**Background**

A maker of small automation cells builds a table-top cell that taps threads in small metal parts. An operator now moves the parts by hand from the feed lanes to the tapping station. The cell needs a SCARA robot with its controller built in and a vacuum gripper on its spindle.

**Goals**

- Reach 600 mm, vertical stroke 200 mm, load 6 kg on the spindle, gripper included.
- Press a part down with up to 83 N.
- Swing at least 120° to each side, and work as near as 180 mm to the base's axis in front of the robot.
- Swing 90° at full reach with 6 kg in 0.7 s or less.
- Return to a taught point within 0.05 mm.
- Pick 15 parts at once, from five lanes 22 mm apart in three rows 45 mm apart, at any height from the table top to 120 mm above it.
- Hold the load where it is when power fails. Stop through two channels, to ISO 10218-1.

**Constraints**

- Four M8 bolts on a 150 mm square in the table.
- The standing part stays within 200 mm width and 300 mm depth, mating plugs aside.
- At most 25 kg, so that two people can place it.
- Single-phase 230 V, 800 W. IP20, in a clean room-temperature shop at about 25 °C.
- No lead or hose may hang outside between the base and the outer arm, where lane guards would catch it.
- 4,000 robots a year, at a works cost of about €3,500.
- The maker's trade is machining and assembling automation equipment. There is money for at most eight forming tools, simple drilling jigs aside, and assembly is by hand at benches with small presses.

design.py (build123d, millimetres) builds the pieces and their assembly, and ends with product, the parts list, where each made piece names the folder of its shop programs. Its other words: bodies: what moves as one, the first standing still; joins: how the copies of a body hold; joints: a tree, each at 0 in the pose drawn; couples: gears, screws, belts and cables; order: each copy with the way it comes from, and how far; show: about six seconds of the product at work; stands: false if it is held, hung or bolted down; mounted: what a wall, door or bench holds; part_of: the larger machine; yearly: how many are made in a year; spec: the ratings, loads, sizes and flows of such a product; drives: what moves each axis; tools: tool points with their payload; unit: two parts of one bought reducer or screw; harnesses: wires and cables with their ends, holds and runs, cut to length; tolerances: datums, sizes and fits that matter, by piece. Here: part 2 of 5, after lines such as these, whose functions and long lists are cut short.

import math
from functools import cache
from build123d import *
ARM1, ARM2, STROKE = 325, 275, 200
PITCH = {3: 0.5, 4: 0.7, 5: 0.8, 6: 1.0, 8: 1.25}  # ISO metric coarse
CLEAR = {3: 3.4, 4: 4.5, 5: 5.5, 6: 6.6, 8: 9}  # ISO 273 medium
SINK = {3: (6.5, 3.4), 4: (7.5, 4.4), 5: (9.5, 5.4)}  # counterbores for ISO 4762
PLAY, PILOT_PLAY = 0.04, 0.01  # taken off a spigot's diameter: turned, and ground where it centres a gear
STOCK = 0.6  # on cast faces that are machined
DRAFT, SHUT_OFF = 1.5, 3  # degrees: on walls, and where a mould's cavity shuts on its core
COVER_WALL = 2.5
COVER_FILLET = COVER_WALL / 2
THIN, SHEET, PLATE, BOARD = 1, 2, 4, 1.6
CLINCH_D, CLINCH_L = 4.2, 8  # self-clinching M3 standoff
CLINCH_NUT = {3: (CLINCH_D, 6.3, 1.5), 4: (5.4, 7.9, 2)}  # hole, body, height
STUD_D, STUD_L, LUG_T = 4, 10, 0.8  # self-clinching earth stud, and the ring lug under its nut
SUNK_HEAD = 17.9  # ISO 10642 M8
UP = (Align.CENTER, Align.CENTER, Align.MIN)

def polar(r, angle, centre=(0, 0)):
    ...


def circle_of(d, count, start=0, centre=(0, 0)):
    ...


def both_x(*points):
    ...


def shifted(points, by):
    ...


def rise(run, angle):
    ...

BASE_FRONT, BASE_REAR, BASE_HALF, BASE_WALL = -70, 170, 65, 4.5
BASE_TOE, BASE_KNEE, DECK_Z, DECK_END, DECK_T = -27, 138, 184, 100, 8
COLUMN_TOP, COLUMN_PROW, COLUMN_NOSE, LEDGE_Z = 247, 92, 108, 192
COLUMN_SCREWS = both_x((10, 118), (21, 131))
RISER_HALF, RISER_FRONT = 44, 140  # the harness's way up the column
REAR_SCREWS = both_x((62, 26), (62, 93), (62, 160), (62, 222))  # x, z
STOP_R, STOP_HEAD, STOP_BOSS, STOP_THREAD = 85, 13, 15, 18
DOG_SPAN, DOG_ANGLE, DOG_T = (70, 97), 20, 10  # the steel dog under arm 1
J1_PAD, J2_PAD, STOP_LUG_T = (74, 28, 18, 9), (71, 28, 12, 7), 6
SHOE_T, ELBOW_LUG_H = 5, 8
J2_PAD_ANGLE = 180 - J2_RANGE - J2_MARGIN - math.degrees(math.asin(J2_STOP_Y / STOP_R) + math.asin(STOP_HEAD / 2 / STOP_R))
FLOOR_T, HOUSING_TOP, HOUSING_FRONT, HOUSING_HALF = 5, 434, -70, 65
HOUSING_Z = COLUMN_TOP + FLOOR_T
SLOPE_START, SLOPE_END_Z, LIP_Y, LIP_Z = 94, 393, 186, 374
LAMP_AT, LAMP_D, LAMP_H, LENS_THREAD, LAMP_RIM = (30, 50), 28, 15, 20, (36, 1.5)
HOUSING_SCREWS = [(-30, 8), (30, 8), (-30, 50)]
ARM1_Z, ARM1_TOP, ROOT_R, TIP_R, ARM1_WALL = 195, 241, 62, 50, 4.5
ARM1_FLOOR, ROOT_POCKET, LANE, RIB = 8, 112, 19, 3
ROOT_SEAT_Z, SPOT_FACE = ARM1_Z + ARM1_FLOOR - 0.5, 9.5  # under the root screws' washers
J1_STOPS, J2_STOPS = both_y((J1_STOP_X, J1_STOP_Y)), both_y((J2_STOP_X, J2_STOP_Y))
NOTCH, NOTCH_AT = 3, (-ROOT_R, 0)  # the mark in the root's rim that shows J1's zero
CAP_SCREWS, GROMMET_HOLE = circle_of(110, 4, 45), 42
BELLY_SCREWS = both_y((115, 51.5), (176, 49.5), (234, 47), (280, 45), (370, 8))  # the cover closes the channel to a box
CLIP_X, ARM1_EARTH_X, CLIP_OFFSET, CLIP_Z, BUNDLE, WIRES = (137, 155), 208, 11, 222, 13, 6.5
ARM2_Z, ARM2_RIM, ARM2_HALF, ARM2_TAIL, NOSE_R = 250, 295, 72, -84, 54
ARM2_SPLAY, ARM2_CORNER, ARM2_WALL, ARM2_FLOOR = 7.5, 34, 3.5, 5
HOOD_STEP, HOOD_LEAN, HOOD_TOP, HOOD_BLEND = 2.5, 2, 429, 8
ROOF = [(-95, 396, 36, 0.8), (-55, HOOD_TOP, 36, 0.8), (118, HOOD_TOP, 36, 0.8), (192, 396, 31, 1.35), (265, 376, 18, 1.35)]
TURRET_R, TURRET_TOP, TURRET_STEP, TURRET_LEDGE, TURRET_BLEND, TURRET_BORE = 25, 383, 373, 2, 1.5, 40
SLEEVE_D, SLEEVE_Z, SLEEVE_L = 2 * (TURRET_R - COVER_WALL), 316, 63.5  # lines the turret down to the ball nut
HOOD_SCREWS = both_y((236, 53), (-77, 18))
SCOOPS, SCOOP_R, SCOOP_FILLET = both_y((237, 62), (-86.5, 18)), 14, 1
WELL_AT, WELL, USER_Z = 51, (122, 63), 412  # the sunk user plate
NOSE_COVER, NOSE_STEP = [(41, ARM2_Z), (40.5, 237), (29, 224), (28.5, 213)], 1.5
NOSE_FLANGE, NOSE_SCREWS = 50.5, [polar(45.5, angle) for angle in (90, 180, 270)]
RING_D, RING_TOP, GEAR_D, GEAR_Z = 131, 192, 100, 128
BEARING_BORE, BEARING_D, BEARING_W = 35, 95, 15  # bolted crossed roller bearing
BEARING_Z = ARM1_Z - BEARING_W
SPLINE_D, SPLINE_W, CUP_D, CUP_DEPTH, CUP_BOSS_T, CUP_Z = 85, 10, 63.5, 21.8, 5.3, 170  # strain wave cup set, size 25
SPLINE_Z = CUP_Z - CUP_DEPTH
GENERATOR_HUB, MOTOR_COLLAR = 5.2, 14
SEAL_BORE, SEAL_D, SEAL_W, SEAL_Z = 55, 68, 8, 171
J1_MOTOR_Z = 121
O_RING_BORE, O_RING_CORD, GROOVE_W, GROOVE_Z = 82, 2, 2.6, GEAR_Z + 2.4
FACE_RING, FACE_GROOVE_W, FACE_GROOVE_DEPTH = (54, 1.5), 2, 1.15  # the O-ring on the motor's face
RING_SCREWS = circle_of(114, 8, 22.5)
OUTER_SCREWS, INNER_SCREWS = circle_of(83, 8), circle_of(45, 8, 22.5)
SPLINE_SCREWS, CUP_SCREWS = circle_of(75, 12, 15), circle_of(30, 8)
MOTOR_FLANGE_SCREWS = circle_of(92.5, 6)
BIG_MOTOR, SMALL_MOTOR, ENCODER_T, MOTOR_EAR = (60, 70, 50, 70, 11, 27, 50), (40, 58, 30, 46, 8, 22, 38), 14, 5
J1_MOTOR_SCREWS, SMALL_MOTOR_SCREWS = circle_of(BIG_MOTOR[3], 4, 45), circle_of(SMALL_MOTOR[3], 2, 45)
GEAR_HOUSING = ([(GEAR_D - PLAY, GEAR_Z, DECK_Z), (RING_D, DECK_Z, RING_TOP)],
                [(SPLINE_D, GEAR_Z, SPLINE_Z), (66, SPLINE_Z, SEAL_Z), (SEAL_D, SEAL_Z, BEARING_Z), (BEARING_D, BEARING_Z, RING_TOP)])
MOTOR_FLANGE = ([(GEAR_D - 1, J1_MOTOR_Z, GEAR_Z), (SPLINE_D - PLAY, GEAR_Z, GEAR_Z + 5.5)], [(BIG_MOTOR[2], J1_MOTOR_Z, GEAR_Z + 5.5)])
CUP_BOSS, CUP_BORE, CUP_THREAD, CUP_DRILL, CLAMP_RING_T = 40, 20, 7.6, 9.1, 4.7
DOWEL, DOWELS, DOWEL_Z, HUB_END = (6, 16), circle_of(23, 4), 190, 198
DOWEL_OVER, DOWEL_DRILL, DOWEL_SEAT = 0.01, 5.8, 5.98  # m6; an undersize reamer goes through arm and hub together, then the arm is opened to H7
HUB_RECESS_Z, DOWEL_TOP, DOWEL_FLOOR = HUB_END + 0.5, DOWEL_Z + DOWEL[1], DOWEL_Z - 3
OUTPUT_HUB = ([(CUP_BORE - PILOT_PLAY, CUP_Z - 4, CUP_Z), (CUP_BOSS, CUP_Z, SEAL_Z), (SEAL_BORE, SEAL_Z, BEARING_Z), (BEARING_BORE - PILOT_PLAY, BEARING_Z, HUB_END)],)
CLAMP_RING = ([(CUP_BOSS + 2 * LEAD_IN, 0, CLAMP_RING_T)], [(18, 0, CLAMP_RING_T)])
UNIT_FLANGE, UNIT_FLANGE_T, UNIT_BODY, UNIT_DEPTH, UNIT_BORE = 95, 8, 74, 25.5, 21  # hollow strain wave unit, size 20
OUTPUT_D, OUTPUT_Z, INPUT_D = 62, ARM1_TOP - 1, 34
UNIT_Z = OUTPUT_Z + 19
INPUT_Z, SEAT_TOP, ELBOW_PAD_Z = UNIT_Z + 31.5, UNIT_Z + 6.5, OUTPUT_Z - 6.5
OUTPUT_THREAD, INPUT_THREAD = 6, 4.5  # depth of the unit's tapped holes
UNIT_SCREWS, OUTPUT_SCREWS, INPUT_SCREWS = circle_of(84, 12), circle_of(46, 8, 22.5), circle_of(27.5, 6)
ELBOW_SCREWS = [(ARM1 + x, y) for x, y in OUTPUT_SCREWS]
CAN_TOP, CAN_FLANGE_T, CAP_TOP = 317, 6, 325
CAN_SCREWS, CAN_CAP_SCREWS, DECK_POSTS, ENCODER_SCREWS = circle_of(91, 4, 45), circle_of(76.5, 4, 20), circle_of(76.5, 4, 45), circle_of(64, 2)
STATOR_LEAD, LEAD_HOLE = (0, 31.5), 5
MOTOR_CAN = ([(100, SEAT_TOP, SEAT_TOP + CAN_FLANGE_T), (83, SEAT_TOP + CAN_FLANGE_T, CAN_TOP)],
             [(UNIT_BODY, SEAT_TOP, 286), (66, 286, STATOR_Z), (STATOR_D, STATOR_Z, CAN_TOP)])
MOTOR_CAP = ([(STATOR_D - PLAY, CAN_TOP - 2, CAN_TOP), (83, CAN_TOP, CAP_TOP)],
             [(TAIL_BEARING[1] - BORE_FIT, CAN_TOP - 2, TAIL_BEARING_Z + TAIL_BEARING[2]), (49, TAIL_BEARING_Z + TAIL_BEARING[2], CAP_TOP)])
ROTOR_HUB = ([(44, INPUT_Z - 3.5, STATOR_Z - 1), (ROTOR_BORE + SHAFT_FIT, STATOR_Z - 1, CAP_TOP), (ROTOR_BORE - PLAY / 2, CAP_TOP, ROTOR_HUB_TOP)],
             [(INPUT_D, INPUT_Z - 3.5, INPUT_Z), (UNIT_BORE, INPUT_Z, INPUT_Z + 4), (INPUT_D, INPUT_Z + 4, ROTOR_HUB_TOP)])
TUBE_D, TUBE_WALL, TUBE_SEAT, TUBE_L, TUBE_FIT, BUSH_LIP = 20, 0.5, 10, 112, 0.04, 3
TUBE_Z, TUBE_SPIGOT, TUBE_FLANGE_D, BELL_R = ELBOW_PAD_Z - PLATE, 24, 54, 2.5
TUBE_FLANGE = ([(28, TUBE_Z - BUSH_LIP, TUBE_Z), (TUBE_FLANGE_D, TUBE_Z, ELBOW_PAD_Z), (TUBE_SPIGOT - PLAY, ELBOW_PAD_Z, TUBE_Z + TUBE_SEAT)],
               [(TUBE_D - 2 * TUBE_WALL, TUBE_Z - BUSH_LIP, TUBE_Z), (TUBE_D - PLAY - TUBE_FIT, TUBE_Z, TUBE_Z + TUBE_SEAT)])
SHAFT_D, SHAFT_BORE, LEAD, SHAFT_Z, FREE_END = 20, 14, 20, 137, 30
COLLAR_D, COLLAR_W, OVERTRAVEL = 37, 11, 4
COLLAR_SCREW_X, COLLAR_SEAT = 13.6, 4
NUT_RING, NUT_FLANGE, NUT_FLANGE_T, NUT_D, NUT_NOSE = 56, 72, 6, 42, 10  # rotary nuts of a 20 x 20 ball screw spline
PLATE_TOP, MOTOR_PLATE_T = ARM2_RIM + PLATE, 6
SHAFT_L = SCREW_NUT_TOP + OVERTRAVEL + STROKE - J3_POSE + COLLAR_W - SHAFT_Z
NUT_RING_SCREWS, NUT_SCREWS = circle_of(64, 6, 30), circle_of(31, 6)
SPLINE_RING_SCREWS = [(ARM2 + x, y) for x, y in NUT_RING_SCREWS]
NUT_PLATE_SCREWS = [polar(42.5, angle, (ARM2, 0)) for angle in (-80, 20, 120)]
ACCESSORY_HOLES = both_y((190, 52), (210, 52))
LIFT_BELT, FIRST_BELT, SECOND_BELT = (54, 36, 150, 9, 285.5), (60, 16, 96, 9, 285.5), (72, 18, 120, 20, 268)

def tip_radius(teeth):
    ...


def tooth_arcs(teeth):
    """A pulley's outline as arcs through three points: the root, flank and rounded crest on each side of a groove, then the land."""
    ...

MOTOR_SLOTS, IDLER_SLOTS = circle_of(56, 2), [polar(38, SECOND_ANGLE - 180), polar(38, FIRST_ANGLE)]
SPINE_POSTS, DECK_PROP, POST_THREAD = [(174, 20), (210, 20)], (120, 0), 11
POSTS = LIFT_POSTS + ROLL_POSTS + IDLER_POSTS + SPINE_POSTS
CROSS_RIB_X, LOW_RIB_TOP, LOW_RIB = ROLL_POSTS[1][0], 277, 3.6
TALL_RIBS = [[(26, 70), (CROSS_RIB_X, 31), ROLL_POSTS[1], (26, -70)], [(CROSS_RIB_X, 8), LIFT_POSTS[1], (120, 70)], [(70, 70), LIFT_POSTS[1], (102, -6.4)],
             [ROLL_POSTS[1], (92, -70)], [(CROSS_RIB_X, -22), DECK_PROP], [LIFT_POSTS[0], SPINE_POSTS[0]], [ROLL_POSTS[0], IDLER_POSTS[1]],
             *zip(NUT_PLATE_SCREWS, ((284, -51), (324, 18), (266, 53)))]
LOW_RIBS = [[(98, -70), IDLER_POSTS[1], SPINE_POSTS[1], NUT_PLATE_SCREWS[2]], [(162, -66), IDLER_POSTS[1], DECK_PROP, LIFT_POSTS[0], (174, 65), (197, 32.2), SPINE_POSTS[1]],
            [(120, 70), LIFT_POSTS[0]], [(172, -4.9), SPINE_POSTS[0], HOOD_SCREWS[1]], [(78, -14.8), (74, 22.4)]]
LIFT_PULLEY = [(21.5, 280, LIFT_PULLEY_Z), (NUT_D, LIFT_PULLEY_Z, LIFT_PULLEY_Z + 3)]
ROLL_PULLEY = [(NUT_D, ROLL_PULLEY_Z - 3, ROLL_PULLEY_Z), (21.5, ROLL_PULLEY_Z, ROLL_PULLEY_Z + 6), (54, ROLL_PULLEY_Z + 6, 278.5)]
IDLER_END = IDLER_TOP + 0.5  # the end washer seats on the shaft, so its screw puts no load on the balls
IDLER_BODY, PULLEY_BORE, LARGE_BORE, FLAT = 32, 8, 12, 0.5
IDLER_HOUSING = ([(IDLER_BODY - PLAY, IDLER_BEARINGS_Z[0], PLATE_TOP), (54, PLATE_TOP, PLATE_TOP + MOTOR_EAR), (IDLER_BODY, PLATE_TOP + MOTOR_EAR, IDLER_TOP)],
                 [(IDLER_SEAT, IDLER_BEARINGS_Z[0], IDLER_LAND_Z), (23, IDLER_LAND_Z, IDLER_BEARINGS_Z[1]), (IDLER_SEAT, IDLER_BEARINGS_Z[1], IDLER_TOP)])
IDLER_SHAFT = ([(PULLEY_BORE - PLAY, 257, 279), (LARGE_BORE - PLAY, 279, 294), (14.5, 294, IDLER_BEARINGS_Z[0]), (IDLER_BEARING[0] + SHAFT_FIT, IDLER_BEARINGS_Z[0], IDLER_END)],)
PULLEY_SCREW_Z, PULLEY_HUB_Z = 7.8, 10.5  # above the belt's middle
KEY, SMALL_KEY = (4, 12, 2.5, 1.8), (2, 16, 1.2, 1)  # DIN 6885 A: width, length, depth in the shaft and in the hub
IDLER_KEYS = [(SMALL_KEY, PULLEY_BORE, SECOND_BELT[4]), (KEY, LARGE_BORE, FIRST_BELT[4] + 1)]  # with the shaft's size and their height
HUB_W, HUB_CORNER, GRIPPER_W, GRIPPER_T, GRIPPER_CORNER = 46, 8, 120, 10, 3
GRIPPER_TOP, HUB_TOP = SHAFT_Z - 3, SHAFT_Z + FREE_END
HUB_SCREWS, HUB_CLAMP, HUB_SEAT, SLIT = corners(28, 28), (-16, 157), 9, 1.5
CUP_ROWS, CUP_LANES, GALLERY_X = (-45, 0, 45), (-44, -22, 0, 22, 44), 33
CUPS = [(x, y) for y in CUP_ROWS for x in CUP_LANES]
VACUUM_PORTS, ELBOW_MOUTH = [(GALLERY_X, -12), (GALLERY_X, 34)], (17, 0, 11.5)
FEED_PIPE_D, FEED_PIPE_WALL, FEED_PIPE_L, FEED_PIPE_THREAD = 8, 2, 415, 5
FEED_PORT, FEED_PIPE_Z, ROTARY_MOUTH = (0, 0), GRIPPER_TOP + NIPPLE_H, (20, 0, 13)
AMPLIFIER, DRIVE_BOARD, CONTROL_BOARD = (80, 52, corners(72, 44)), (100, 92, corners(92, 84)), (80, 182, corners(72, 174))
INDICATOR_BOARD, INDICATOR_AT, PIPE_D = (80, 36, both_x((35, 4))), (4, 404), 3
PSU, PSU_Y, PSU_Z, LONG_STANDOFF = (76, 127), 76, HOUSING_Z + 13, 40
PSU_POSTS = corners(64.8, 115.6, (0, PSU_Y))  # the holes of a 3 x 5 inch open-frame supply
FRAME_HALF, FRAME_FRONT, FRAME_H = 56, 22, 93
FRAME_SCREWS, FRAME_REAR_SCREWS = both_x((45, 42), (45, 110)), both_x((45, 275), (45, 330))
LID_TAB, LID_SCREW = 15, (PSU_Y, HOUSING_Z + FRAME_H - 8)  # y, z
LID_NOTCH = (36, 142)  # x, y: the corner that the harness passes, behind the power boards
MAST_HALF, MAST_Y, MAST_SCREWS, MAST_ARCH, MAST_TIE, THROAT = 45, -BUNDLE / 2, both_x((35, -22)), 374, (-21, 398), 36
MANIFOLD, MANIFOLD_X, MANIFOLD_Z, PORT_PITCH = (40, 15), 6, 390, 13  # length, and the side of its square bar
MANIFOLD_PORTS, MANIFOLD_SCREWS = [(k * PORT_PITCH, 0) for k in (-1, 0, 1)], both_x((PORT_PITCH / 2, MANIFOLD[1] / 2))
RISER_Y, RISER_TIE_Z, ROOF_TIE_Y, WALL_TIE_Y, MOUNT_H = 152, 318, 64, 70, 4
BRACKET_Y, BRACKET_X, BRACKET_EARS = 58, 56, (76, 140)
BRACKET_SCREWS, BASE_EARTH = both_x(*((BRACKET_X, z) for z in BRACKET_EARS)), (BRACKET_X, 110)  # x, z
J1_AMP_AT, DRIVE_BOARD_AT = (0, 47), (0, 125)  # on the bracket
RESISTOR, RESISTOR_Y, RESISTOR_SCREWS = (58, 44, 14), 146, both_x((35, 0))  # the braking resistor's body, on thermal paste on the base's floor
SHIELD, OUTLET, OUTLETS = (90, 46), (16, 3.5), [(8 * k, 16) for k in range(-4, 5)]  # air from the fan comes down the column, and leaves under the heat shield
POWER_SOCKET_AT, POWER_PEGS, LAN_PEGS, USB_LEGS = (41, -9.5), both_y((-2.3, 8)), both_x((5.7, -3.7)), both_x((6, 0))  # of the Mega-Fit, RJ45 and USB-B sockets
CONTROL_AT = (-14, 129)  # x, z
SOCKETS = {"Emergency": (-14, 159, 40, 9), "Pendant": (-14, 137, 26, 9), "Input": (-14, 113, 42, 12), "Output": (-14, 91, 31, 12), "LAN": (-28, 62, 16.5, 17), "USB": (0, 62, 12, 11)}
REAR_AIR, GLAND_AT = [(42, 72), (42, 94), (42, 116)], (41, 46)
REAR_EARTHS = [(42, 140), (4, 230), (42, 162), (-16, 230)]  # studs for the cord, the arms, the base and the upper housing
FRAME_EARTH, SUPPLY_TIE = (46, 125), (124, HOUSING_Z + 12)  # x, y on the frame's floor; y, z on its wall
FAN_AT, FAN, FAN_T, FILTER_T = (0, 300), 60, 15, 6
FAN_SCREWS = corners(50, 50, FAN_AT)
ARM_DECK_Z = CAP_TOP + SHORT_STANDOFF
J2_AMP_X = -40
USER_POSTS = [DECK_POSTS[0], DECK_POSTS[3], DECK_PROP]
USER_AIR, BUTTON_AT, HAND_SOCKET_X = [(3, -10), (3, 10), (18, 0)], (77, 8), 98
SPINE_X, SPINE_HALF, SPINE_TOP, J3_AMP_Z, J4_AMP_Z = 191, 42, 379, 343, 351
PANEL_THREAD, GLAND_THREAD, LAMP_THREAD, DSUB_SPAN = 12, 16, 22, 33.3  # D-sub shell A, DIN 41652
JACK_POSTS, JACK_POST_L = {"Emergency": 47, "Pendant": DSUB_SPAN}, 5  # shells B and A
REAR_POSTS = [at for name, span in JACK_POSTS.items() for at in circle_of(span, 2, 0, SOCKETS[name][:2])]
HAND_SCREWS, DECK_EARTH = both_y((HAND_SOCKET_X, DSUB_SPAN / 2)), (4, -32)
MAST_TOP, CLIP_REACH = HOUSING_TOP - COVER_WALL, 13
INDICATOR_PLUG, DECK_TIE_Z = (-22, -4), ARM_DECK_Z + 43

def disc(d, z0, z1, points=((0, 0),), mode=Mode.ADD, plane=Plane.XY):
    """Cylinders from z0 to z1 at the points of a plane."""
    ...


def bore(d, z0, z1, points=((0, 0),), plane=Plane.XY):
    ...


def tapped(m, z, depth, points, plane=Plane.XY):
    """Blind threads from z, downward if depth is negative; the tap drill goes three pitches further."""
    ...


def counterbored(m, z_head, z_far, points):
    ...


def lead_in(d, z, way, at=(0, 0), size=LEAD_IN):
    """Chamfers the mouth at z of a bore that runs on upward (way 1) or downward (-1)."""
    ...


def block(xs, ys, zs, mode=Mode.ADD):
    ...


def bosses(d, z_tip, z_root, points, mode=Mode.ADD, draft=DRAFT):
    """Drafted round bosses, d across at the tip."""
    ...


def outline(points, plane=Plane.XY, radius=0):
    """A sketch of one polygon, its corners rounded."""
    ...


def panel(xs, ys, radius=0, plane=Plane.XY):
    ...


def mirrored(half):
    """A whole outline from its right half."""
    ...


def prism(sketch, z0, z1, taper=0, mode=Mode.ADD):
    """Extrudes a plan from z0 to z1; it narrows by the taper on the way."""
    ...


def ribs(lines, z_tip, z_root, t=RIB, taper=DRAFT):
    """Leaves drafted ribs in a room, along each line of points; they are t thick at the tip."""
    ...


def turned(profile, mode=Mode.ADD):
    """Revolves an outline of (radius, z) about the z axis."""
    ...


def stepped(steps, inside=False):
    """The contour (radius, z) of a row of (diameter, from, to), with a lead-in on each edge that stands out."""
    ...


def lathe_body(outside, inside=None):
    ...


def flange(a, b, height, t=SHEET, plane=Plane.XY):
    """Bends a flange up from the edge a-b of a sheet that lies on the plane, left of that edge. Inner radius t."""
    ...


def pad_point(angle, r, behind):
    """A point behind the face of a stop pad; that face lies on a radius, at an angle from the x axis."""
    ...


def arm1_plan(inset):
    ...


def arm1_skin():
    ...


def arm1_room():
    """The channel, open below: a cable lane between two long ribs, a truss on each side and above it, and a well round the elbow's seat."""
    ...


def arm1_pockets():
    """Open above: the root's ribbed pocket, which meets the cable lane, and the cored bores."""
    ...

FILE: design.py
def make_arm_1():
    elbow = [(ARM1, 0)]
    with BuildPart() as arm:
        add(arm1_skin())
        add(arm1_room(), mode=Mode.SUBTRACT)
        add(arm1_pockets(), mode=Mode.SUBTRACT)
        split(bisect_by=Plane.XY.offset(ARM1_Z))
        bore(BEARING_BORE, ARM1_Z, HUB_RECESS_Z)
        lead_in(BEARING_BORE, ARM1_Z, 1)
        bore(CLEAR[4], ARM1_Z, ARM1_Z + ARM1_FLOOR, INNER_SCREWS)
        bore(SPOT_FACE, ROOT_SEAT_Z, DOWEL_TOP, INNER_SCREWS)
        bore(DOWEL[0], HUB_RECESS_Z, DOWEL_TOP, DOWELS)
        bore(NOTCH, ARM1_Z, ARM1_Z + NOTCH, [NOTCH_AT])
        bore(OUTPUT_D, OUTPUT_Z, ARM1_TOP, elbow)
        bore(CLEAR[4], ELBOW_PAD_Z, OUTPUT_Z, ELBOW_SCREWS)
        bore(TUBE_FLANGE_D + 1, TUBE_Z, ELBOW_PAD_Z, elbow)
        bore(TUBE_SPIGOT, ELBOW_PAD_Z, OUTPUT_Z, elbow)
        lead_in(TUBE_SPIGOT, ELBOW_PAD_Z, 1, elbow[0])
        tapped(8, ARM1_Z, STOP_THREAD, J1_STOPS)
        tapped(8, ARM1_TOP, -STOP_THREAD, J2_STOPS)
        tapped(3, ARM1_Z, 7, BELLY_SCREWS)
        tapped(3, ARM1_TOP, -7, CAP_SCREWS)
        tapped(4, CLIP_Z, 9, [(x, CLIP_OFFSET) for x in (*CLIP_X, ARM1_EARTH_X)])
    return arm.part


# ================================================================ Arm 2
def arm2_plan(inset):
    nose, half, tail = NOSE_R - inset, ARM2_HALF - inset, ARM2_TAIL + inset
    x, y = polar(nose, 90 - ARM2_SPLAY, (ARM2, 0))
    waist = x - (half - y) / rise(1, ARM2_SPLAY)
    with BuildSketch() as plan:
        with BuildLine():
            Polyline((x, y), (waist, half), (tail, half), (tail, -half), (waist, -half), (x, -y))
            ThreePointArc((x, -y), (ARM2 + nose, 0), (x, y))
        make_face()
        fillet(plan.vertices().group_by(Axis.X)[1], 400 - inset)
        fillet(plan.vertices().group_by(Axis.X)[0], ARM2_CORNER - inset)
    return plan.sketch


def elbow_lug(stock=0):
    """The plan of the wedge under arm 2 that backs both J2 pads."""
    inner, length, thick, _ = J2_PAD
    half = [pad_point(J2_PAD_ANGLE, r, SHOE_T + thick - stock) for r in (inner - stock, inner + length + stock)]
    return [*half, *[(x, -y) for x, y in reversed(half)]]


@cache
def arm2_skin():
    with BuildPart() as skin:
        prism(arm2_plan(0), ARM2_RIM + STOCK, ARM2_Z - STOCK, 1)
        fillet(skin.edges().group_by(Axis.Z)[0], 3)
        prism(outline(elbow_lug(1), radius=1.5), ARM2_Z, ARM2_Z - ELBOW_LUG_H, 3)
    return skin.part


@cache
def arm2_room():
    floor, top = ARM2_Z + ARM2_FLOOR, ARM2_RIM + 1
    with BuildPart() as room:
        prism(arm2_plan(ARM2_WALL), top, floor, DRAFT)
        fillet(room.edges().group_by(Axis.Z)[0], 2.5)
        webs = [[(x, -ARM2_HALF), (x, ARM2_HALF)] for x in (-20, 20)] + [[(0, y), (CROSS_RIB_X, y)] for y in (-22, 8, 22)]
        ribs(webs, SEAT_TOP - 2, floor, LOW_RIB, 4)  # from the reducer's seat to the walls and the cross rib
        ribs(TALL_RIBS, top, floor, taper=1)
        ribs(LOW_RIBS, LOW_RIB_TOP, floor, LOW_RIB, 1)
        bosses(106, SEAT_TOP + STOCK, floor, [(0, 0)], Mode.SUBTRACT, 3)
        bosses(8.2, top, floor, [*POSTS, *NUT_PLATE_SCREWS, *HOOD_SCREWS, DECK_PROP], Mode.SUBTRACT, 0.8)
        bosses(RIB + 1, top, floor, TALL_RIBS[0][1:2], Mode.SUBTRACT, 1)  # the cross rib's knee
    return room.part


def arm2_pockets():
    """Cored from below: the reducer's recess and bore, the spline nut's bore, and the thick end of the stop lug."""
    with BuildPart() as pocket:
        bosses(UNIT_FLANGE + 1, UNIT_Z - STOCK, ARM2_Z - 2, [(0, 0)], draft=3)
        bosses(UNIT_BODY - 2, SEAT_TOP + 2, UNIT_Z - 1, [(0, 0)], draft=3)
        bosses(NUT_RING - 2, ARM2_Z + ARM2_FLOOR + 1, ARM2_Z - 2, [(ARM2, 0)], draft=4)
        bosses(4, ARM2_Z - 1, ARM2_Z - ELBOW_LUG_H - 1, [(STOP_R + 5, 0)], draft=4)
    return pocket.part


def make_arm_2_frame():
    floor = ARM2_Z + ARM2_FLOOR
    with BuildPart() as frame:
        add(arm2_skin())
        block((2 * ARM2_TAIL, 2 * ARM2), (-ARM2, ARM2), (ARM2_Z, ARM2_RIM), Mode.INTERSECT)
        prism(outline(elbow_lug()), ARM2_Z, ARM2_Z - ELBOW_LUG_H)
        add(arm2_room(), mode=Mode.SUBTRACT)
        add(arm2_pockets(), mode=Mode.SUBTRACT)
        bore(UNIT_FLANGE + 0.6, ARM2_Z, UNIT_Z)
        bore(UNIT_BODY, UNIT_Z, SEAT_TOP)
        lead_in(UNIT_BODY, UNIT_Z, 1)
        bore(110, SEAT_TOP, SEAT_TOP + 2)
        bore(3, UNIT_Z, SEAT_TOP, UNIT_SCREWS)
        bore(4, UNIT_Z, SEAT_TOP, CAN_SCREWS)
        bore(NUT_RING, ARM2_Z, floor + 1, [(ARM2, 0)])
        lead_in(NUT_RING, ARM2_Z, 1, (ARM2, 0))
        bore(4, ARM2_Z, floor, SPLINE_RING_SCREWS + ACCESSORY_HOLES)
        bore(3, ARM2_Z, floor + 1, shifted(NOSE_SCREWS, (ARM2, 0)))
        tapped(3, ARM2_RIM, -8, [DECK_PROP])
        tapped(4, ARM2_RIM, -POST_THREAD, POSTS + NUT_PLATE_SCREWS + HOOD_SCREWS)
    return frame.part


def hood_body(inset):
    """Leaning walls under a faceted roof that ends in a cone round the turret; inset gives the inside."""
    low = ARM2_RIM - 5

    def gable(top, half, fall):
        half -= inset * math.tan(math.atan(fall) / 2)
        return [(half + (top - inset - low) / fall, low), (half, top - inset)]

    with BuildPart() as body:
        loft([outline(mirrored(gable(*row[1:])), Plane.YZ.offset(row[0])) for row in ROOF], ruled=True)
        x, *last = ROOF[-1]
        revolve(outline([(0, low), *gable(*last), (0, last[0] - inset)], Plane.YZ.offset(x)), Axis((x, 0, 0), (0, 0, -1)), 180)
        prism(arm2_plan(HOOD_STEP + inset - rise(inset, HOOD_LEAN)), ARM2_RIM - inset, HOOD_TOP + 5, HOOD_LEAN, Mode.INTERSECT)
        fillet([e for e in body.edges() if e.bounding_box().min.Z > ARM2_RIM + 1], HOOD_BLEND - inset)
        for r, z, taper in ((TURRET_R, TURRET_TOP, DRAFT), (TURRET_R + TURRET_LEDGE, TURRET_STEP, 3)):
            with BuildPart() as tier:
                bosses(2 * (r - inset), z - inset, ARM2_RIM + 10, [(ARM2, 0)], draft=taper)
                fillet(tier.edges().group_by(Axis.Z)[-1], COVER_FILLET if inset else TURRET_BLEND)
        with BuildPart(mode=Mode.SUBTRACT) as scoops:
            bosses(2 * (SCOOP_R + inset), ARM2_RIM + 3 - 3 * inset, HOOD_TOP, SCOOPS, draft=1)
            fillet(scoops.edges().group_by(Axis.Z)[0], SCOOP_FILLET)
        if inset:
            fillet([e for e in body.edges(Select.NEW) if e.center().Z > ARM2_RIM], COVER_FILLET)
        length, width = WELL[0] / 2 + inset, WELL[1] / 2 + inset
        well_floor = USER_Z + SHEET + (0.3 if inset else -2)
        prism(panel((WELL_AT - length, WELL_AT + length), (-width, width), 5 + inset), HOOD_TOP + 1, well_floor, 2, Mode.SUBTRACT)
        if inset:
            fillet(body.edges(Select.NEW), COVER_FILLET)
    return body.part


@cache
def hood_skin():
    return hood_body(0)


@cache
def hood_room():
    return hood_body(COVER_WALL)


def hood_windows():
    with BuildPart() as pin:
        bosses(TURRET_BORE, TURRET_TOP - 4, TURRET_TOP + 1, [(ARM2, 0)])
        bosses(CLEAR[4], ARM2_RIM - 1, ARM2_RIM + 4, HOOD_SCREWS)
    return pin.part


def make_arm_2_cover():
    with BuildPart() as cover:
        add(hood_skin())
        add(hood_room(), mode=Mode.SUBTRACT)
        add(hood_windows(), mode=Mode.SUBTRACT)
    return cover.part


def make_turret_sleeve():
    """Keeps the cover closed while the shaft's top is down inside the turret."""
    return make_ring(TURRET_BORE, SLEEVE_D, SLEEVE_L)


def nose_body(inset):
    (r0, z0), (r1, z1), (r2, z2), (r3, z3) = NOSE_COVER
    with BuildPart() as body:
        cone = [(r1 - inset, z1 + inset / 3), (r2 + NOSE_STEP - inset / 2, z2 + inset), (r2 - inset, z2 + inset)]
        turned([(0, z0 + inset), (r0 - inset, z0 + inset), *cone, (r3 - inset, z3 + inset), (0, z3 + inset)])
        fillet(body.edges().filter_by(GeomType.CIRCLE).sort_by(Axis.Z)[-2], 4)
        fillet(body.edges().group_by(Axis.Z)[0], 2.5 - inset)
    return body.part


def nose_skin():
    with BuildPart() as skin:
        add(nose_body(0))
        r = NOSE_FLANGE
        prism(outline([(-r, -12), (-8, -r), (6, -r), (6, r), (-8, r), (-r, 12)], radius=5), ARM2_Z, ARM2_Z - COVER_WALL, 2)
        _, (r1, z1), (r2, z2), _ = NOSE_COVER
        with BuildPart():  # the rib on the cone's front
            prism(panel((r2 - 2, r1), (-1.1, 1.1)), z1, z2 - 2, 2)
            extrude(outline([(r1 - 1, z1), (r2 - 2, z1), (r2 - 2, z2 - 2), (r2 + 1, z2 - 1), (r1 - 2, z1 - 5)], Plane.XZ), amount=2, both=True, mode=Mode.INTERSECT)
    return skin.part


def nose_room():
    return nose_body(2)


def nose_windows():
    with BuildPart() as pins:
        bosses(TURRET_BORE, NOSE_COVER[-1][1] + 3, NOSE_COVER[-1][1] - 1, [(0, 0)])
        bosses(CLEAR[3], ARM2_Z + 1, ARM2_Z - 4, NOSE_SCREWS)
    return pins.part


def make_nose_cover():
    with BuildPart() as cover:
        add(nose_skin())
        add(nose_room(), mode=Mode.SUBTRACT)
        add(nose_windows(), mode=Mode.SUBTRACT)
    return cover.part


# ================================================================ Turned and milled pieces
def make_gear_housing():
    with BuildPart() as housing:
        lathe_body(*GEAR_HOUSING)
        counterbored(5, RING_TOP, DECK_Z, RING_SCREWS)
        tapped(4, BEARING_Z, -11, OUTER_SCREWS)
        tapped(4, SPLINE_Z, 11.5, SPLINE_SCREWS)
        tapped(3, GEAR_Z, 7, MOTOR_FLANGE_SCREWS)
    return housing.part


def make_motor_flange():
    with BuildPart() as plate:
        lathe_body(*MOTOR_FLANGE)
        revolve(panel((O_RING_BORE / 2, SPLINE_D), (GROOVE_Z - GROOVE_W / 2, GROOVE_Z + GROOVE_W / 2), plane=Plane.XZ), Axis.Z, mode=Mode.SUBTRACT)
        groove = [(sum(FACE_RING) + s * FACE_GROOVE_W) / 2 for s in (-1, 1)]
        revolve(panel(groove, (J1_MOTOR_Z, J1_MOTOR_Z + FACE_GROOVE_DEPTH), plane=Plane.XZ), Axis.Z, mode=Mode.SUBTRACT)
        bore(CLEAR[3], J1_MOTOR_Z, GEAR_Z, MOTOR_FLANGE_SCREWS)
        tapped(4, J1_MOTOR_Z, 8.2, J1_MOTOR_SCREWS)
    return plate.part


def make_output_hub():
    with BuildPart() as hub:
        lathe_body(*OUTPUT_HUB)
        counterbored(4, SEAL_Z, BEARING_Z, INNER_SCREWS)
        bore(SINK[4][0], CUP_Z, SEAL_Z, INNER_SCREWS)
        bore(6, CUP_Z, CUP_Z + CUP_THREAD, CUP_SCREWS)
        bore(6 - PITCH[6], CUP_Z, CUP_Z + CUP_DRILL, CUP_SCREWS)
        bore(DOWEL_SEAT, DOWEL_FLOOR, HUB_END, DOWELS)
    return hub.part


def make_clamp_ring():
    """Spreads the screws' force over the flexspline's boss."""
    with BuildPart() as ring:
        lathe_body(*CLAMP_RING)
        bore(CLEAR[6], 0, CLAMP_RING_T, CUP_SCREWS)
    return ring.part


def make_elbow_motor_housing():
    with BuildPart() as can:
        lathe_body(*MOTOR_CAN)
        bore(CLEAR[4], SEAT_TOP, SEAT_TOP + CAN_FLANGE_T, CAN_SCREWS)
        tapped(3, CAN_TOP, -7, CAN_CAP_SCREWS)
    return can.part


def make_elbow_motor_cap():
    with BuildPart() as cap:
        lathe_body(*MOTOR_CAP)
        bore(CLEAR[3], CAN_TOP, CAP_TOP, CAN_CAP_SCREWS)
        bore(3, CAN_TOP, CAP_TOP, DECK_POSTS)
        bore(LEAD_HOLE, CAN_TOP - 2, CAP_TOP, [STATOR_LEAD])
        bore(3, CAN_TOP - 2, CAP_TOP, ENCODER_SCREWS)
    return cap.part


def make_rotor_hub():
    """Of aluminium, so that the reducer has little inertia to stop when the arm meets its end stop."""
    with BuildPart() as hub:
        lathe_body(*ROTOR_HUB)
        bore(CLEAR[3], INPUT_Z, INPUT_Z + 4, INPUT_SCREWS)
    return hub.part


def make_guide_tube():
    with BuildPart() as tube:
        disc(TUBE_D - PLAY, 0, TUBE_L)
        bore(TUBE_D - 2 * TUBE_WALL, 0, TUBE_L)
    return tube.part


def make_tube_flange():
    """Centres the guide tube in arm 1 and stands it square; the harness runs in over its rounded mouth."""
    outside, inside = TUBE_FLANGE
    (d, z, _), *_ = inside
    with BuildPart() as collar:
        turned(stepped(outside) + stepped(inside, True)[:1:-1] + [(d / 2, z)])
        fillet(collar.edges().group_by(Axis.Z)[0].filter_by(GeomType.CIRCLE).sort_by(SortBy.RADIUS)[0], BELL_R)
        bore(CLEAR[4], TUBE_Z, ELBOW_PAD_Z, OUTPUT_SCREWS)
    return collar.part


def make_air_manifold():
    """Three passages: the column's hoses come in above, and the arm's hang from swivels below."""
    length, side = MANIFOLD
    with BuildPart() as manifold:
        Box(length, side, side, align=UP)
        bore(5, 0, side, MANIFOLD_PORTS)
        bore(3, -side, side, MANIFOLD_SCREWS, Plane.XZ)
    return manifold.part


def make_feed_pipe():
    with BuildPart() as pipe:
        disc(FEED_PIPE_D, 0, FEED_PIPE_L)
        bore(FEED_PIPE_D - 2 * FEED_PIPE_WALL, 0, FEED_PIPE_L)
        tapped(5, 0, FEED_PIPE_THREAD, [(0, 0)])
        tapped(5, FEED_PIPE_L, -FEED_PIPE_THREAD, [(0, 0)])
    return pipe.part


def make_idler_housing():
    with BuildPart() as housing:
        lathe_body(*IDLER_HOUSING)
        bore(CLEAR[4], PLATE_TOP, PLATE_TOP + MOTOR_EAR, SMALL_MOTOR_SCREWS)
    return housing.part


def make_idler_shaft():
    with BuildPart() as shaft:
        lathe_body(*IDLER_SHAFT)
        for key, d, z in IDLER_KEYS:
            add(make_key(key).moved(key_seat(key, d, z)), mode=Mode.SUBTRACT)
        tapped(4, IDLER_END, -8, [(0, 0)])
    return shaft.part


def make_stop_collar():
    screw = [(COLLAR_SCREW_X, COLLAR_W / 2)]
    with BuildPart() as collar:
        lathe_body([(COLLAR_D, 0, COLLAR_W)], [(SHAFT_D, 0, COLLAR_W)])
        bore(4, 0, COLLAR_D, screw, Plane.XZ)
        bore(CLEAR[4], 0, -COLLAR_D, screw, Plane.XZ)
        bore(SINK[4][0], -COLLAR_SEAT, -COLLAR_D, screw, Plane.XZ)
        block((COLLAR_SCREW_X, COLLAR_D), (COLLAR_SEAT, COLLAR_D), [(COLLAR_W + s * SINK[4][0]) / 2 for s in (-1, 1)], Mode.SUBTRACT)
        block((0, COLLAR_D), (-SLIT / 2, SLIT / 2), (0, COLLAR_W), Mode.SUBTRACT)
    return collar.part


def toothed(teeth, z0, z1):
    with BuildSketch() as section:
        with BuildLine():
            for arc in tooth_arcs(teeth):
                ThreePointArc(*arc)
        make_face()
    prism(section.sketch, z0, z1)


def pulley_body(teeth, bores):
    low, high = bores[0][1], bores[-1][2]
    toothed(teeth, low, high)
    turned([(0, high), (0, low), *stepped(bores, True)], Mode.SUBTRACT)


def make_lift_pulley():
    with BuildPart() as pulley:
        pulley_body(LIFT_BELT[0], LIFT_PULLEY)
        counterbored(4, *LIFT_PULLEY[0][1:], NUT_SCREWS)
    return pulley.part


def make_roll_pulley():
    with BuildPart() as pulley:
        pulley_body(SECOND_BELT[0], ROLL_PULLEY)
        bore(CLEAR[4], *ROLL_PULLEY[1][1:], NUT_SCREWS)
    return pulley.part

def make_gripper_hub():
    """Clamps on the 20 h7 shaft; a set screw bears on the shaft's flat."""
    with BuildPart() as hub:
        block((-HUB_W / 2, HUB_W / 2), (-HUB_W / 2, HUB_W / 2), (GRIPPER_TOP, HUB_TOP))
        chamfer(hub.edges().filter_by(Axis.Z), HUB_CORNER)
        bore(SHAFT_D, GRIPPER_TOP, HUB_TOP)
        lead_in(SHAFT_D, HUB_TOP, -1)
        tapped(4, GRIPPER_TOP, 8, HUB_SCREWS)
        bore(5, 0, HUB_W, [HUB_CLAMP], Plane.XZ)
        bore(CLEAR[5], 0, -HUB_W, [HUB_CLAMP], Plane.XZ)
        bore(SINK[5][0], -HUB_SEAT, -HUB_W, [HUB_CLAMP], Plane.XZ)
        bore(5, 0, -HUB_W, [(0, SHAFT_Z + FREE_END / 2)], Plane.XZ)
        block((-HUB_W, 0), (-SLIT / 2, SLIT / 2), (GRIPPER_TOP, HUB_TOP), Mode.SUBTRACT)
    return hub.part


GALLERY_Z, GALLERY_D, PLUG_DEPTH = GRIPPER_TOP - GRIPPER_T / 2, 5, 8


def make_gripper_plate():
    """Drilled galleries lead to every cup from the port under the hollow shaft. The two side ports are plugged, and can take a vacuum switch or a blow-off line."""
    half, low = GRIPPER_W / 2, GRIPPER_TOP - GRIPPER_T
    with BuildPart() as plate:
        block((-half, half), (-half, half), (low, GRIPPER_TOP))
        chamfer(plate.edges().filter_by(Axis.Z), GRIPPER_CORNER)
        bore(CLEAR[4], low, GRIPPER_TOP, HUB_SCREWS)
        for plane, mouths in ((Plane.YZ, [(y, GALLERY_Z) for y in CUP_ROWS]), (Plane.XZ, [(GALLERY_X, GALLERY_Z)])):
            bore(GALLERY_D, -half, half, mouths, plane)
            for s in (-1, 1):
                bore(6, s * half, s * (half - PLUG_DEPTH), mouths, plane)
        bore(5, low, GALLERY_Z - 0.5, CUPS)
        bore(5, GALLERY_Z + 0.5, GRIPPER_TOP, [FEED_PORT, *VACUUM_PORTS])
    return plate.part


# ================================================================ Sheet metal, lying on z = 0
def slots(points, t):
    """Two slots that let a plate slide to tension its belt."""
    with BuildSketch() as sketch:
        with Locations(*points):
            SlotCenterToCenter(3, CLEAR[4])
    extrude(sketch.sketch, amount=t, mode=Mode.SUBTRACT)


def make_motor_plate():
    """Of aluminium, with thermal paste on both faces: it spreads the motor's heat into the ribs that it lies on."""
    tip = MOTOR_SLOTS[0][0] + 8
    with BuildPart() as plate:
        prism(panel((-tip, tip), (-22, 22), 6), 0, MOTOR_PLATE_T)
        bore(SMALL_MOTOR[2] + 0.3, 0, MOTOR_PLATE_T)
        bore(4, 0, MOTOR_PLATE_T, [(x, -y) for x, y in SMALL_MOTOR_SCREWS])
        slots(MOTOR_SLOTS, MOTOR_PLATE_T)
    return plate.part


def make_idler_plate():
    (front, y), (rear, _) = IDLER_SLOTS
    with BuildPart() as plate:
        prism(outline([(20, -26), (front + 8, y - 7), (front + 8, y + 7), (20, 26), (-20, 26), (rear - 8, 7), (rear - 8, -7), (-20, -26)], radius=5), 0, PLATE)
        bore(IDLER_BODY + 0.3, 0, PLATE)
        bore(4, 0, PLATE, SMALL_MOTOR_SCREWS)
        slots(IDLER_SLOTS, PLATE)
    return plate.part


def make_nut_plate():
    with BuildPart() as plate:
        disc(96, 0, PLATE)
        bore(NUT_RING + 0.4, 0, PLATE)  # the nut centres itself on the shaft
        bore(4, 0, PLATE, NUT_RING_SCREWS)
        bore(CLEAR[4], 0, PLATE, [(x - ARM2, y) for x, y in NUT_PLATE_SCREWS])
    return plate.part


def dog_plan(gap=0):
    half = [(x + s * gap, rise(x, DOG_ANGLE) + gap) for x, s in zip(DOG_SPAN, (-1, 1))]
    return outline([*half, *[(x, -y) for x, y in reversed(half)]], radius=2)


def make_stop_dog():
    """Its two slanted sides lie on radii of J1, and meet the pads flat."""
    with BuildPart() as dog:
        prism(dog_plan(), 0, DOG_T)
        bore(CLEAR[8], 0, DOG_T, J1_STOPS)
        for at in J1_STOPS:
            lead_in(CLEAR[8], 0, 1, at, (SUNK_HEAD - CLEAR[8]) / 2)
    return dog.part


def make_stop_shoe():
    _, length, _, high = J2_PAD
    with BuildPart() as shoe:
        prism(panel((-length / 2, length / 2), (0, high), 0.5), 0, SHOE_T)
    return shoe.part


def make_heat_shield():
    """Stands between the braking resistor and the control board."""
    length, width = SHIELD
    with BuildPart() as shield:
        prism(panel((-length / 2, length / 2), (-width / 2, width / 2), 4), 0, THIN)
        bore(CLEAR[4], 0, THIN, RESISTOR_SCREWS)
    return shield.part


def make_root_cap():
    with BuildPart() as cap:
        disc(2 * ROOT_R - 7, 0, THIN)
        bore(GROMMET_HOLE, 0, THIN)
        bore(CLEAR[3], 0, THIN, CAP_SCREWS)
    return cap.part


def make_cable_cover():
    with BuildPart() as cover:
        prism(arm1_plan(1), 0, THIN)
        split(bisect_by=Plane.YZ.offset(BEARING_D / 2 + 1))
        bore(CLEAR[3], 0, THIN, BELLY_SCREWS)
        prism(dog_plan(1), 0, THIN, mode=Mode.SUBTRACT)
    return cover.part


def make_rear_plate():
    with BuildPart() as plate:
        prism(outline(mirrored([(BASE_HALF + 2, 2), (BASE_HALF + 2, COLUMN_TOP), (HOUSING_HALF - 5, COLUMN_TOP), (HOUSING_HALF - 5, LIP_Z + 18)]), radius=2), 0, SHEET)
        bore(CLEAR[4], 0, SHEET, REAR_SCREWS + FRAME_REAR_SCREWS + FAN_SCREWS)
        bore(CLINCH_D, 0, SHEET, shifted(CONTROL_BOARD[2], CONTROL_AT))
        for x, z, length, height in SOCKETS.values():
            prism(panel((x - length / 2 - 1, x + length / 2 + 1), (z - height / 2 - 1, z + height / 2 + 1), 1), 0, SHEET, mode=Mode.SUBTRACT)
        with BuildSketch():
            for name, span in JACK_POSTS.items():
                with Locations(SOCKETS[name][:2]):
                    SlotCenterToCenter(span, CLEAR[3])
            with Locations(*OUTLETS):
                SlotOverall(*OUTLET, rotation=90)
        extrude(amount=SHEET, mode=Mode.SUBTRACT)
        bore(PANEL_THREAD + 0.4, 0, SHEET, REAR_AIR)
        bore(GLAND_THREAD + 0.4, 0, SHEET, [GLAND_AT])
        bore(STUD_D, 0, SHEET, REAR_EARTHS)
        bore(8, 0, SHEET, circle_of(26, 7, 0, FAN_AT) + circle_of(48, 14, 0, FAN_AT))
    return plate.part


def make_housing_frame():
    """A channel round the power boards; its rear flanges take the rear plate."""
    edge, rear = FRAME_HALF - 2 * SHEET, BASE_REAR - 2 * SHEET
    with BuildPart() as frame:
        block((0, edge), (FRAME_FRONT, rear), (0, SHEET))
        flange((edge, FRAME_FRONT), (edge, rear), FRAME_H)
        wall = Plane((FRAME_HALF, 0, 0), x_dir=(0, 0, 1), z_dir=(-1, 0, 0))
        flange((FRAME_H, rear), (12, rear), 18, plane=wall)
        for y in (RISER_Y - 5, RISER_Y + 5):  # a bridge for the cable tie
            block((edge, FRAME_HALF), (y - 1.5, y + 1.5), (RISER_TIE_Z - HOUSING_Z - 4, RISER_TIE_Z - HOUSING_Z + 4), Mode.SUBTRACT)
        block((edge, FRAME_HALF), (PSU_Y - LID_TAB - 1, PSU_Y + LID_TAB + 1), (FRAME_H - 2, FRAME_H), Mode.SUBTRACT)
        mirror(about=Plane.YZ)
        bore(CLINCH_NUT[4][0], -rear, -BASE_REAR, shifted(FRAME_REAR_SCREWS, (0, -HOUSING_Z)), Plane.XZ)
        prism(panel((-RISER_HALF, RISER_HALF), (RISER_FRONT + 3, BASE_REAR + 10), 5), 0, SHEET, mode=Mode.SUBTRACT)
        bore(9, 0, SHEET, [(x, y) for x, y in PSU_POSTS if y > FRAME_FRONT])
        bore(CLEAR[4], 0, SHEET, FRAME_SCREWS)
        bore(10, 0, SHEET, COLUMN_SCREWS)
        bore(STUD_D, 0, SHEET, [FRAME_EARTH])
        bore(CLINCH_D, -FRAME_HALF, FRAME_HALF, [(LID_SCREW[0], LID_SCREW[1] - HOUSING_Z)], Plane.YZ)
    return frame.part


def make_power_board_cover():
    """A closed roof over the power boards and the fan. It lies face down here; the air leaves at its front."""
    edge, rear = FRAME_HALF - THIN, PSU_Y - BASE_REAR + 1
    with BuildPart() as lid:
        prism(panel((-FRAME_HALF, FRAME_HALF), (rear, PSU_Y - FRAME_FRONT), 3), 0, THIN)
        prism(panel((LID_NOTCH[0], 2 * FRAME_HALF), (2 * rear, PSU_Y - LID_NOTCH[1]), 5), 0, THIN, mode=Mode.SUBTRACT)
        for s in (-1, 1):
            block((s * (edge - 1.5), s * FRAME_HALF), (-LID_TAB - 2, LID_TAB + 2), (0, THIN), Mode.SUBTRACT)
            block((0, s * edge), (-LID_TAB, LID_TAB), (0, THIN))
            flange((s * edge, -s * LID_TAB), (s * edge, s * LID_TAB), 15, THIN)
        bore(CLEAR[3], -2 * edge, 2 * edge, [(0, HOUSING_Z + FRAME_H + THIN - LID_SCREW[1])], Plane.YZ)
    return lid.part


def make_mast():
    """Holds the harness over the J1 axis, and carries the air manifold, the indicators, the lamp and the cover."""
    top, foot = MAST_TOP - HOUSING_Z - 2 * SHEET, MAST_HALF - 20
    with BuildPart() as mast:
        block((-MAST_HALF, MAST_HALF), (2 * SHEET, top), (0, SHEET))
        prism(panel((-foot, foot), (-20, MAST_ARCH - HOUSING_Z), 8), 0, SHEET, mode=Mode.SUBTRACT)
        flange((foot, 2 * SHEET), (MAST_HALF, 2 * SHEET), 24)
        flange((-MAST_HALF, 2 * SHEET), (-foot, 2 * SHEET), 24)
        flange((-MAST_HALF, -top), (MAST_HALF, -top), 80, plane=Plane((0, 0, SHEET), x_dir=(1, 0, 0), z_dir=(0, 0, -1)))
        for x, z in shifted(both_x((4, -HOUSING_Z)), MAST_TIE):  # a bridge for the cable tie
            block((x - 1.5, x + 1.5), (z - 4, z + 4), (0, SHEET), Mode.SUBTRACT)
        centre = (INDICATOR_AT[0], INDICATOR_AT[1] - HOUSING_Z)
        bore(CLINCH_D, 0, SHEET, shifted(INDICATOR_BOARD[2], centre))
        bore(CLEAR[3], 0, SHEET, shifted(MANIFOLD_SCREWS, (MANIFOLD_X, MANIFOLD_Z - HOUSING_Z)))
        bore(CLEAR[4], 0, -SHEET, [(x, MAST_Y - y) for x, y in MAST_SCREWS], Plane.XZ)
        bore(CLINCH_NUT[4][0], -top, -top - 2 * SHEET, [(x, MAST_Y - y) for x, y in HOUSING_SCREWS], Plane.XZ)
        bore(LAMP_THREAD + 0.4, -top, -top - 2 * SHEET, [(LAMP_AT[0], MAST_Y - LAMP_AT[1])], Plane.XZ)
    return mast.part


def make_board_bracket():
    """Comes out through the rear with both boards, which frees the J1 motor."""
    with BuildPart() as bracket:
        for (length, width, _), at in ((AMPLIFIER, J1_AMP_AT), (DRIVE_BOARD, DRIVE_BOARD_AT)):
            prism(panel((-length / 2 - 1, length / 2 + 1), (at[1] - width / 2 - 2, at[1] + width / 2 + 2), 2), 0, SHEET)
        for z in BRACKET_EARS:
            prism(panel((-BRACKET_X - 4.5, BRACKET_X + 4.5), (z - 5.5, z + 5.5), 2), 0, SHEET)
        bore(CLEAR[4], 0, SHEET, BRACKET_SCREWS)
        bore(CLINCH_D, 0, SHEET, shifted(AMPLIFIER[2], J1_AMP_AT) + shifted(DRIVE_BOARD[2], DRIVE_BOARD_AT))
    return bracket.part


def make_arm_deck():
    """Carries the J2 amplifier and the user plate; its tab holds the wires on the J2 axis."""
    root = -BUNDLE / 2 - 2 * SHEET
    with BuildPart() as deck:
        prism(panel((J2_AMP_X - 28, 38), (-42, 42), 4), 0, SHEET)
        prism(panel((30, DECK_PROP[0] + 6), (-7, 7), 4), 0, SHEET)
        prism(panel((30, 57), (-21, 21), 4), 0, SHEET)
        prism(panel((root - 3, 41), (-12, 12), 1.5), 0, SHEET, mode=Mode.SUBTRACT)
        block((root - 4, root), (-8, 8), (0, SHEET))
        flange((root, -8), (root, 8), DECK_TIE_Z - ARM_DECK_Z + 7)
        for s in (-1, 1):
            block((root, 0), (s * 5, s * 9), (DECK_TIE_Z - ARM_DECK_Z - 3, DECK_TIE_Z - ARM_DECK_Z + 3), Mode.SUBTRACT)
        bore(CLEAR[3], 0, SHEET, [*DECK_POSTS, DECK_PROP])
        bore(STUD_D, 0, SHEET, [DECK_EARTH])
        bore(CLINCH_D, 0, SHEET, [(J2_AMP_X + y, x) for x, y in AMPLIFIER[2]])
    return deck.part


def make_amplifier_bracket():
    top = SPINE_TOP - ARM2_RIM
    with BuildPart() as bracket:
        prism(outline(mirrored([(27, 2 * SHEET), (27, 18), (SPINE_HALF, 18), (SPINE_HALF, top)])), 0, SHEET)
        flange((-27, 2 * SHEET), (27, 2 * SHEET), 28)
        for z in (J3_AMP_Z, J4_AMP_Z):
            bore(CLINCH_D, 0, SHEET, shifted(AMPLIFIER[2], (0, z - ARM2_RIM)))
        bore(CLEAR[4], 0, -SHEET, [(SPINE_X - x, y) for x, y in SPINE_POSTS], Plane.XZ)
    return bracket.part


def make_user_plate():
    with BuildPart() as plate:
        prism(panel((WELL_AT - WELL[0] / 2 - 3, DECK_PROP[0] + 5), (-35, 35), 4), 0, SHEET)
        bore(CLEAR[3], 0, SHEET, USER_POSTS)
        bore(PANEL_THREAD + 0.4, 0, SHEET, [*USER_AIR, BUTTON_AT])
        prism(panel((HAND_SOCKET_X - 5.5, HAND_SOCKET_X + 5.5), (-13.2, 13.2), 2), 0, SHEET, mode=Mode.SUBTRACT)
        bore(CLEAR[3], 0, SHEET, HAND_SCREWS)
    return plate.part


# ================================================================ Circuit boards, bare
def bare_board(length, width, holes, pegs=()):
    with BuildPart() as board:
        Box(length, width, BOARD, align=UP)
        bore(3.2, 0, BOARD, [*holes, *pegs])
    return board.part


def make_amplifier_board():
    return bare_board(*AMPLIFIER)


def make_drive_power_board():
    return bare_board(*DRIVE_BOARD, shifted(POWER_PEGS, POWER_SOCKET_AT))


def make_control_board():
    pegs = REAR_POSTS + shifted(LAN_PEGS, SOCKETS["LAN"]) + shifted(USB_LEGS, SOCKETS["USB"])
    return bare_board(*CONTROL_BOARD, shifted(pegs, (-CONTROL_AT[0], -CONTROL_AT[1])))


def make_indicator_board():
    return bare_board(*INDICATOR_BOARD)


# ================================================================ Bought: gearing and bearings
def make_ring(inside, outside, width):
    with BuildPart() as ring:
        disc(outside, 0, width)
        bore(inside, 0, width)
    return ring.part


def make_ball_bearing(sizes, inner):
    d, outside, width = sizes
    parting = d + (outside - d) / 3
    return make_ring(d, parting, width) if inner else make_ring(parting + 0.1, outside, width)


def make_roller_outer_ring():
    with BuildPart() as ring:
        lathe_body([(BEARING_D, 0, BEARING_W)], [(66.1, 0, 4), (72.1, 4, 11), (66.1, 11, BEARING_W)])
        counterbored(4, BEARING_W, 0, OUTER_SCREWS)
    return ring.part


def make_roller_inner_ring():
    with BuildPart() as ring:
        lathe_body([(64, 0, 4.05), (72, 4.05, 10.95), (64, 10.95, BEARING_W)], [(BEARING_BORE, 0, BEARING_W)])
        bore(4, 0, BEARING_W, INNER_SCREWS)
    return ring.part


def make_circular_spline():
    with BuildPart() as ring:
        lathe_body([(SPLINE_D, -SPLINE_W, 0)], [(CUP_D + 0.1, -SPLINE_W, 0)])
        bore(CLEAR[4], -SPLINE_W, 0, SPLINE_SCREWS)
    return ring.part


def make_flexspline():
    r, wall, top = CUP_D / 2 - 0.2, 0.9, CUP_DEPTH
    with BuildPart() as cup:
        turned([(10, top), (20, top), (20, top - 0.4), (r - 3, top - 0.4), (r, top - 3), (r, -SPLINE_W), (r - wall, -SPLINE_W),
                (r - wall, top - 3.4), (r - 3.4, top - 1.2), (20, top - 1.2), (20, top - CUP_BOSS_T), (10, top - CUP_BOSS_T)])
        bore(CLEAR[6], 0, top, CUP_SCREWS)
    return cup.part


def make_wave_generator():
    low, shaft = -SPLINE_W - GENERATOR_HUB, BIG_MOTOR[4]
    with BuildPart() as plug:
        lathe_body([(25, low, -SPLINE_W + 0.3), (CUP_D - 2.4, -SPLINE_W + 0.3, 0)], [(shaft, low, 0)])
        revolve(panel((24, 28), (-SPLINE_W, -SPLINE_W + 3), plane=Plane.XZ), Axis.Z, mode=Mode.SUBTRACT)
        block((-2, 2), (0, shaft / 2 + 1.8), (low, 0), Mode.SUBTRACT)  # DIN 6885 keyway
        for plane in (Plane.YZ, Plane.XZ):
            bore(4, 0, 13, [(0, low + GENERATOR_HUB / 2)], plane)
    return plug.part


def make_key(sizes):
    width, length, *_ = sizes
    with BuildPart() as key:
        with BuildSketch(Plane.XZ):
            SlotOverall(length, width, rotation=90)
        extrude(amount=-width)
    return key.part


def key_seat(sizes, shaft, z):
    return Pos(0, shaft / 2 - sizes[2], z)


MOTOR_KEY = key_seat(KEY, BIG_MOTOR[4], 19.5)


def make_lip_seal():
    a, b = SEAL_BORE / 2, SEAL_D / 2 + 0.1  # DIN 3760 press allowance
    with BuildPart() as seal:
        turned([(b, 0), (b, SEAL_W), (a + 0.5, SEAL_W), (a - 0.2, 5.5), (a + 1, 3), (a + 2.5, 3), (a + 2.5, SEAL_W - 2), (b - 2, SEAL_W - 2), (b - 2, 0)])
    return seal.part


def make_o_ring(inside, cord):
    with BuildPart() as ring:
        Torus((inside + cord) / 2, cord / 2)
    return ring.part


def make_elbow_reducer():
    with BuildPart() as case:
        lathe_body([(UNIT_BODY, OUTPUT_Z + 2.5, UNIT_Z - UNIT_FLANGE_T), (UNIT_FLANGE, UNIT_Z - UNIT_FLANGE_T, UNIT_Z), (UNIT_BODY, UNIT_Z, UNIT_Z + UNIT_DEPTH)])
        bore(OUTPUT_D + 0.1, OUTPUT_Z, UNIT_Z - 2)
        bore(26.1, OUTPUT_Z, INPUT_Z)
        bore(CLEAR[3], OUTPUT_Z, UNIT_Z, UNIT_SCREWS)
    return case.part


def make_elbow_output():
    with BuildPart() as output:
        lathe_body([(OUTPUT_D, OUTPUT_Z, UNIT_Z - 2.1)], [(27, OUTPUT_Z, UNIT_Z - 2.1)])
        bore(4, OUTPUT_Z, OUTPUT_Z + OUTPUT_THREAD, OUTPUT_SCREWS)
    return output.part


def make_elbow_input():
    with BuildPart() as shaft:
        lathe_body([(26, OUTPUT_Z + 1, UNIT_Z + UNIT_DEPTH + 0.2), (INPUT_D, UNIT_Z + UNIT_DEPTH + 0.2, INPUT_Z)], [(UNIT_BORE, OUTPUT_Z + 1, INPUT_Z)])
        bore(3, INPUT_Z - INPUT_THREAD, INPUT_Z, INPUT_SCREWS)
    return shaft.part


def make_shaft():
    """Ball screw spline: a helical groove crosses three straight ones. The tool end has a flat and a dimple."""
    r = SHAFT_D / 2
    with BuildPart() as groove:
        with BuildLine():
            path = Helix(LEAD, LEAD, r)
        sweep(outline([(r + 0.5, -2), (r + 0.5, 2), (r - 0.9, 0.6), (r - 0.9, -0.6)], Plane.XZ), path, is_frenet=True)
    with BuildPart() as shaft:
        lathe_body([(SHAFT_D, 0, SHAFT_L)], [(SHAFT_BORE, 0, SHAFT_L)])
        for z in range(FREE_END + 4, SHAFT_L - LEAD - 4, LEAD):
            add(groove.part.moved(Location((0, 0, z), (0, 0, 30))), mode=Mode.SUBTRACT, clean=False)
        bore(4, 0, SHAFT_L, circle_of(SHAFT_D + 1.6, 3, 30))
        block((-r, r), (r - 1, r + 1), (FREE_END / 2 - 5, FREE_END / 2 + 5), Mode.SUBTRACT)
        with Locations(Location((-r - 0.5, 0, FREE_END / 2), (0, 90, 0))):
            Cone(2, 0, 2, align=UP, mode=Mode.SUBTRACT)
    return shaft.part


def make_nut_ring():
    """The outer ring of a nut's support bearing. Its flange seats on z = 0, and the pulley is above."""
    with BuildPart() as ring:
        lathe_body([(NUT_RING, -12, -NUT_FLANGE_T), (NUT_FLANGE, -NUT_FLANGE_T, 0), (NUT_RING, 0, 6)], [(NUT_D + 1, -12, -9), (NUT_D + 6.1, -9, 3), (NUT_D + 1, 3, 6)])
        bore(CLEAR[4], -NUT_FLANGE_T, 0, NUT_RING_SCREWS)
    return ring.part


def make_nut(tail):
    with BuildPart() as nut:
        lathe_body([(34, -tail, -14), (NUT_D, -14, -8.95), (NUT_D + 6, -8.95, 2.95), (NUT_D - PILOT_PLAY, 2.95, NUT_NOSE)], [(SHAFT_D + 0.06, -tail, NUT_NOSE)])
        bore(4, 0, NUT_NOSE, NUT_SCREWS)
    return nut.part


def make_motor_pulley(belt, lower_flange):
    """A 3GT pulley with hub and set screw; the belt's middle lies on z = 0."""
    teeth, side = belt[1], belt[3] / 2 + 0.5
    with BuildPart() as pulley:
        toothed(teeth, -side, side)
        disc(2 * tip_radius(teeth) + 3, side, side + 1)
        if lower_flange:
            disc(2 * tip_radius(teeth) + 3, -side - 1, -side)
        disc(PULLEY_BORE + 8, side, PULLEY_HUB_Z)
        bore(PULLEY_BORE, -side - 1, PULLEY_HUB_Z)
        bore(3, 0, 11, [(0, PULLEY_SCREW_Z)], Plane.YZ)
    return pulley.part
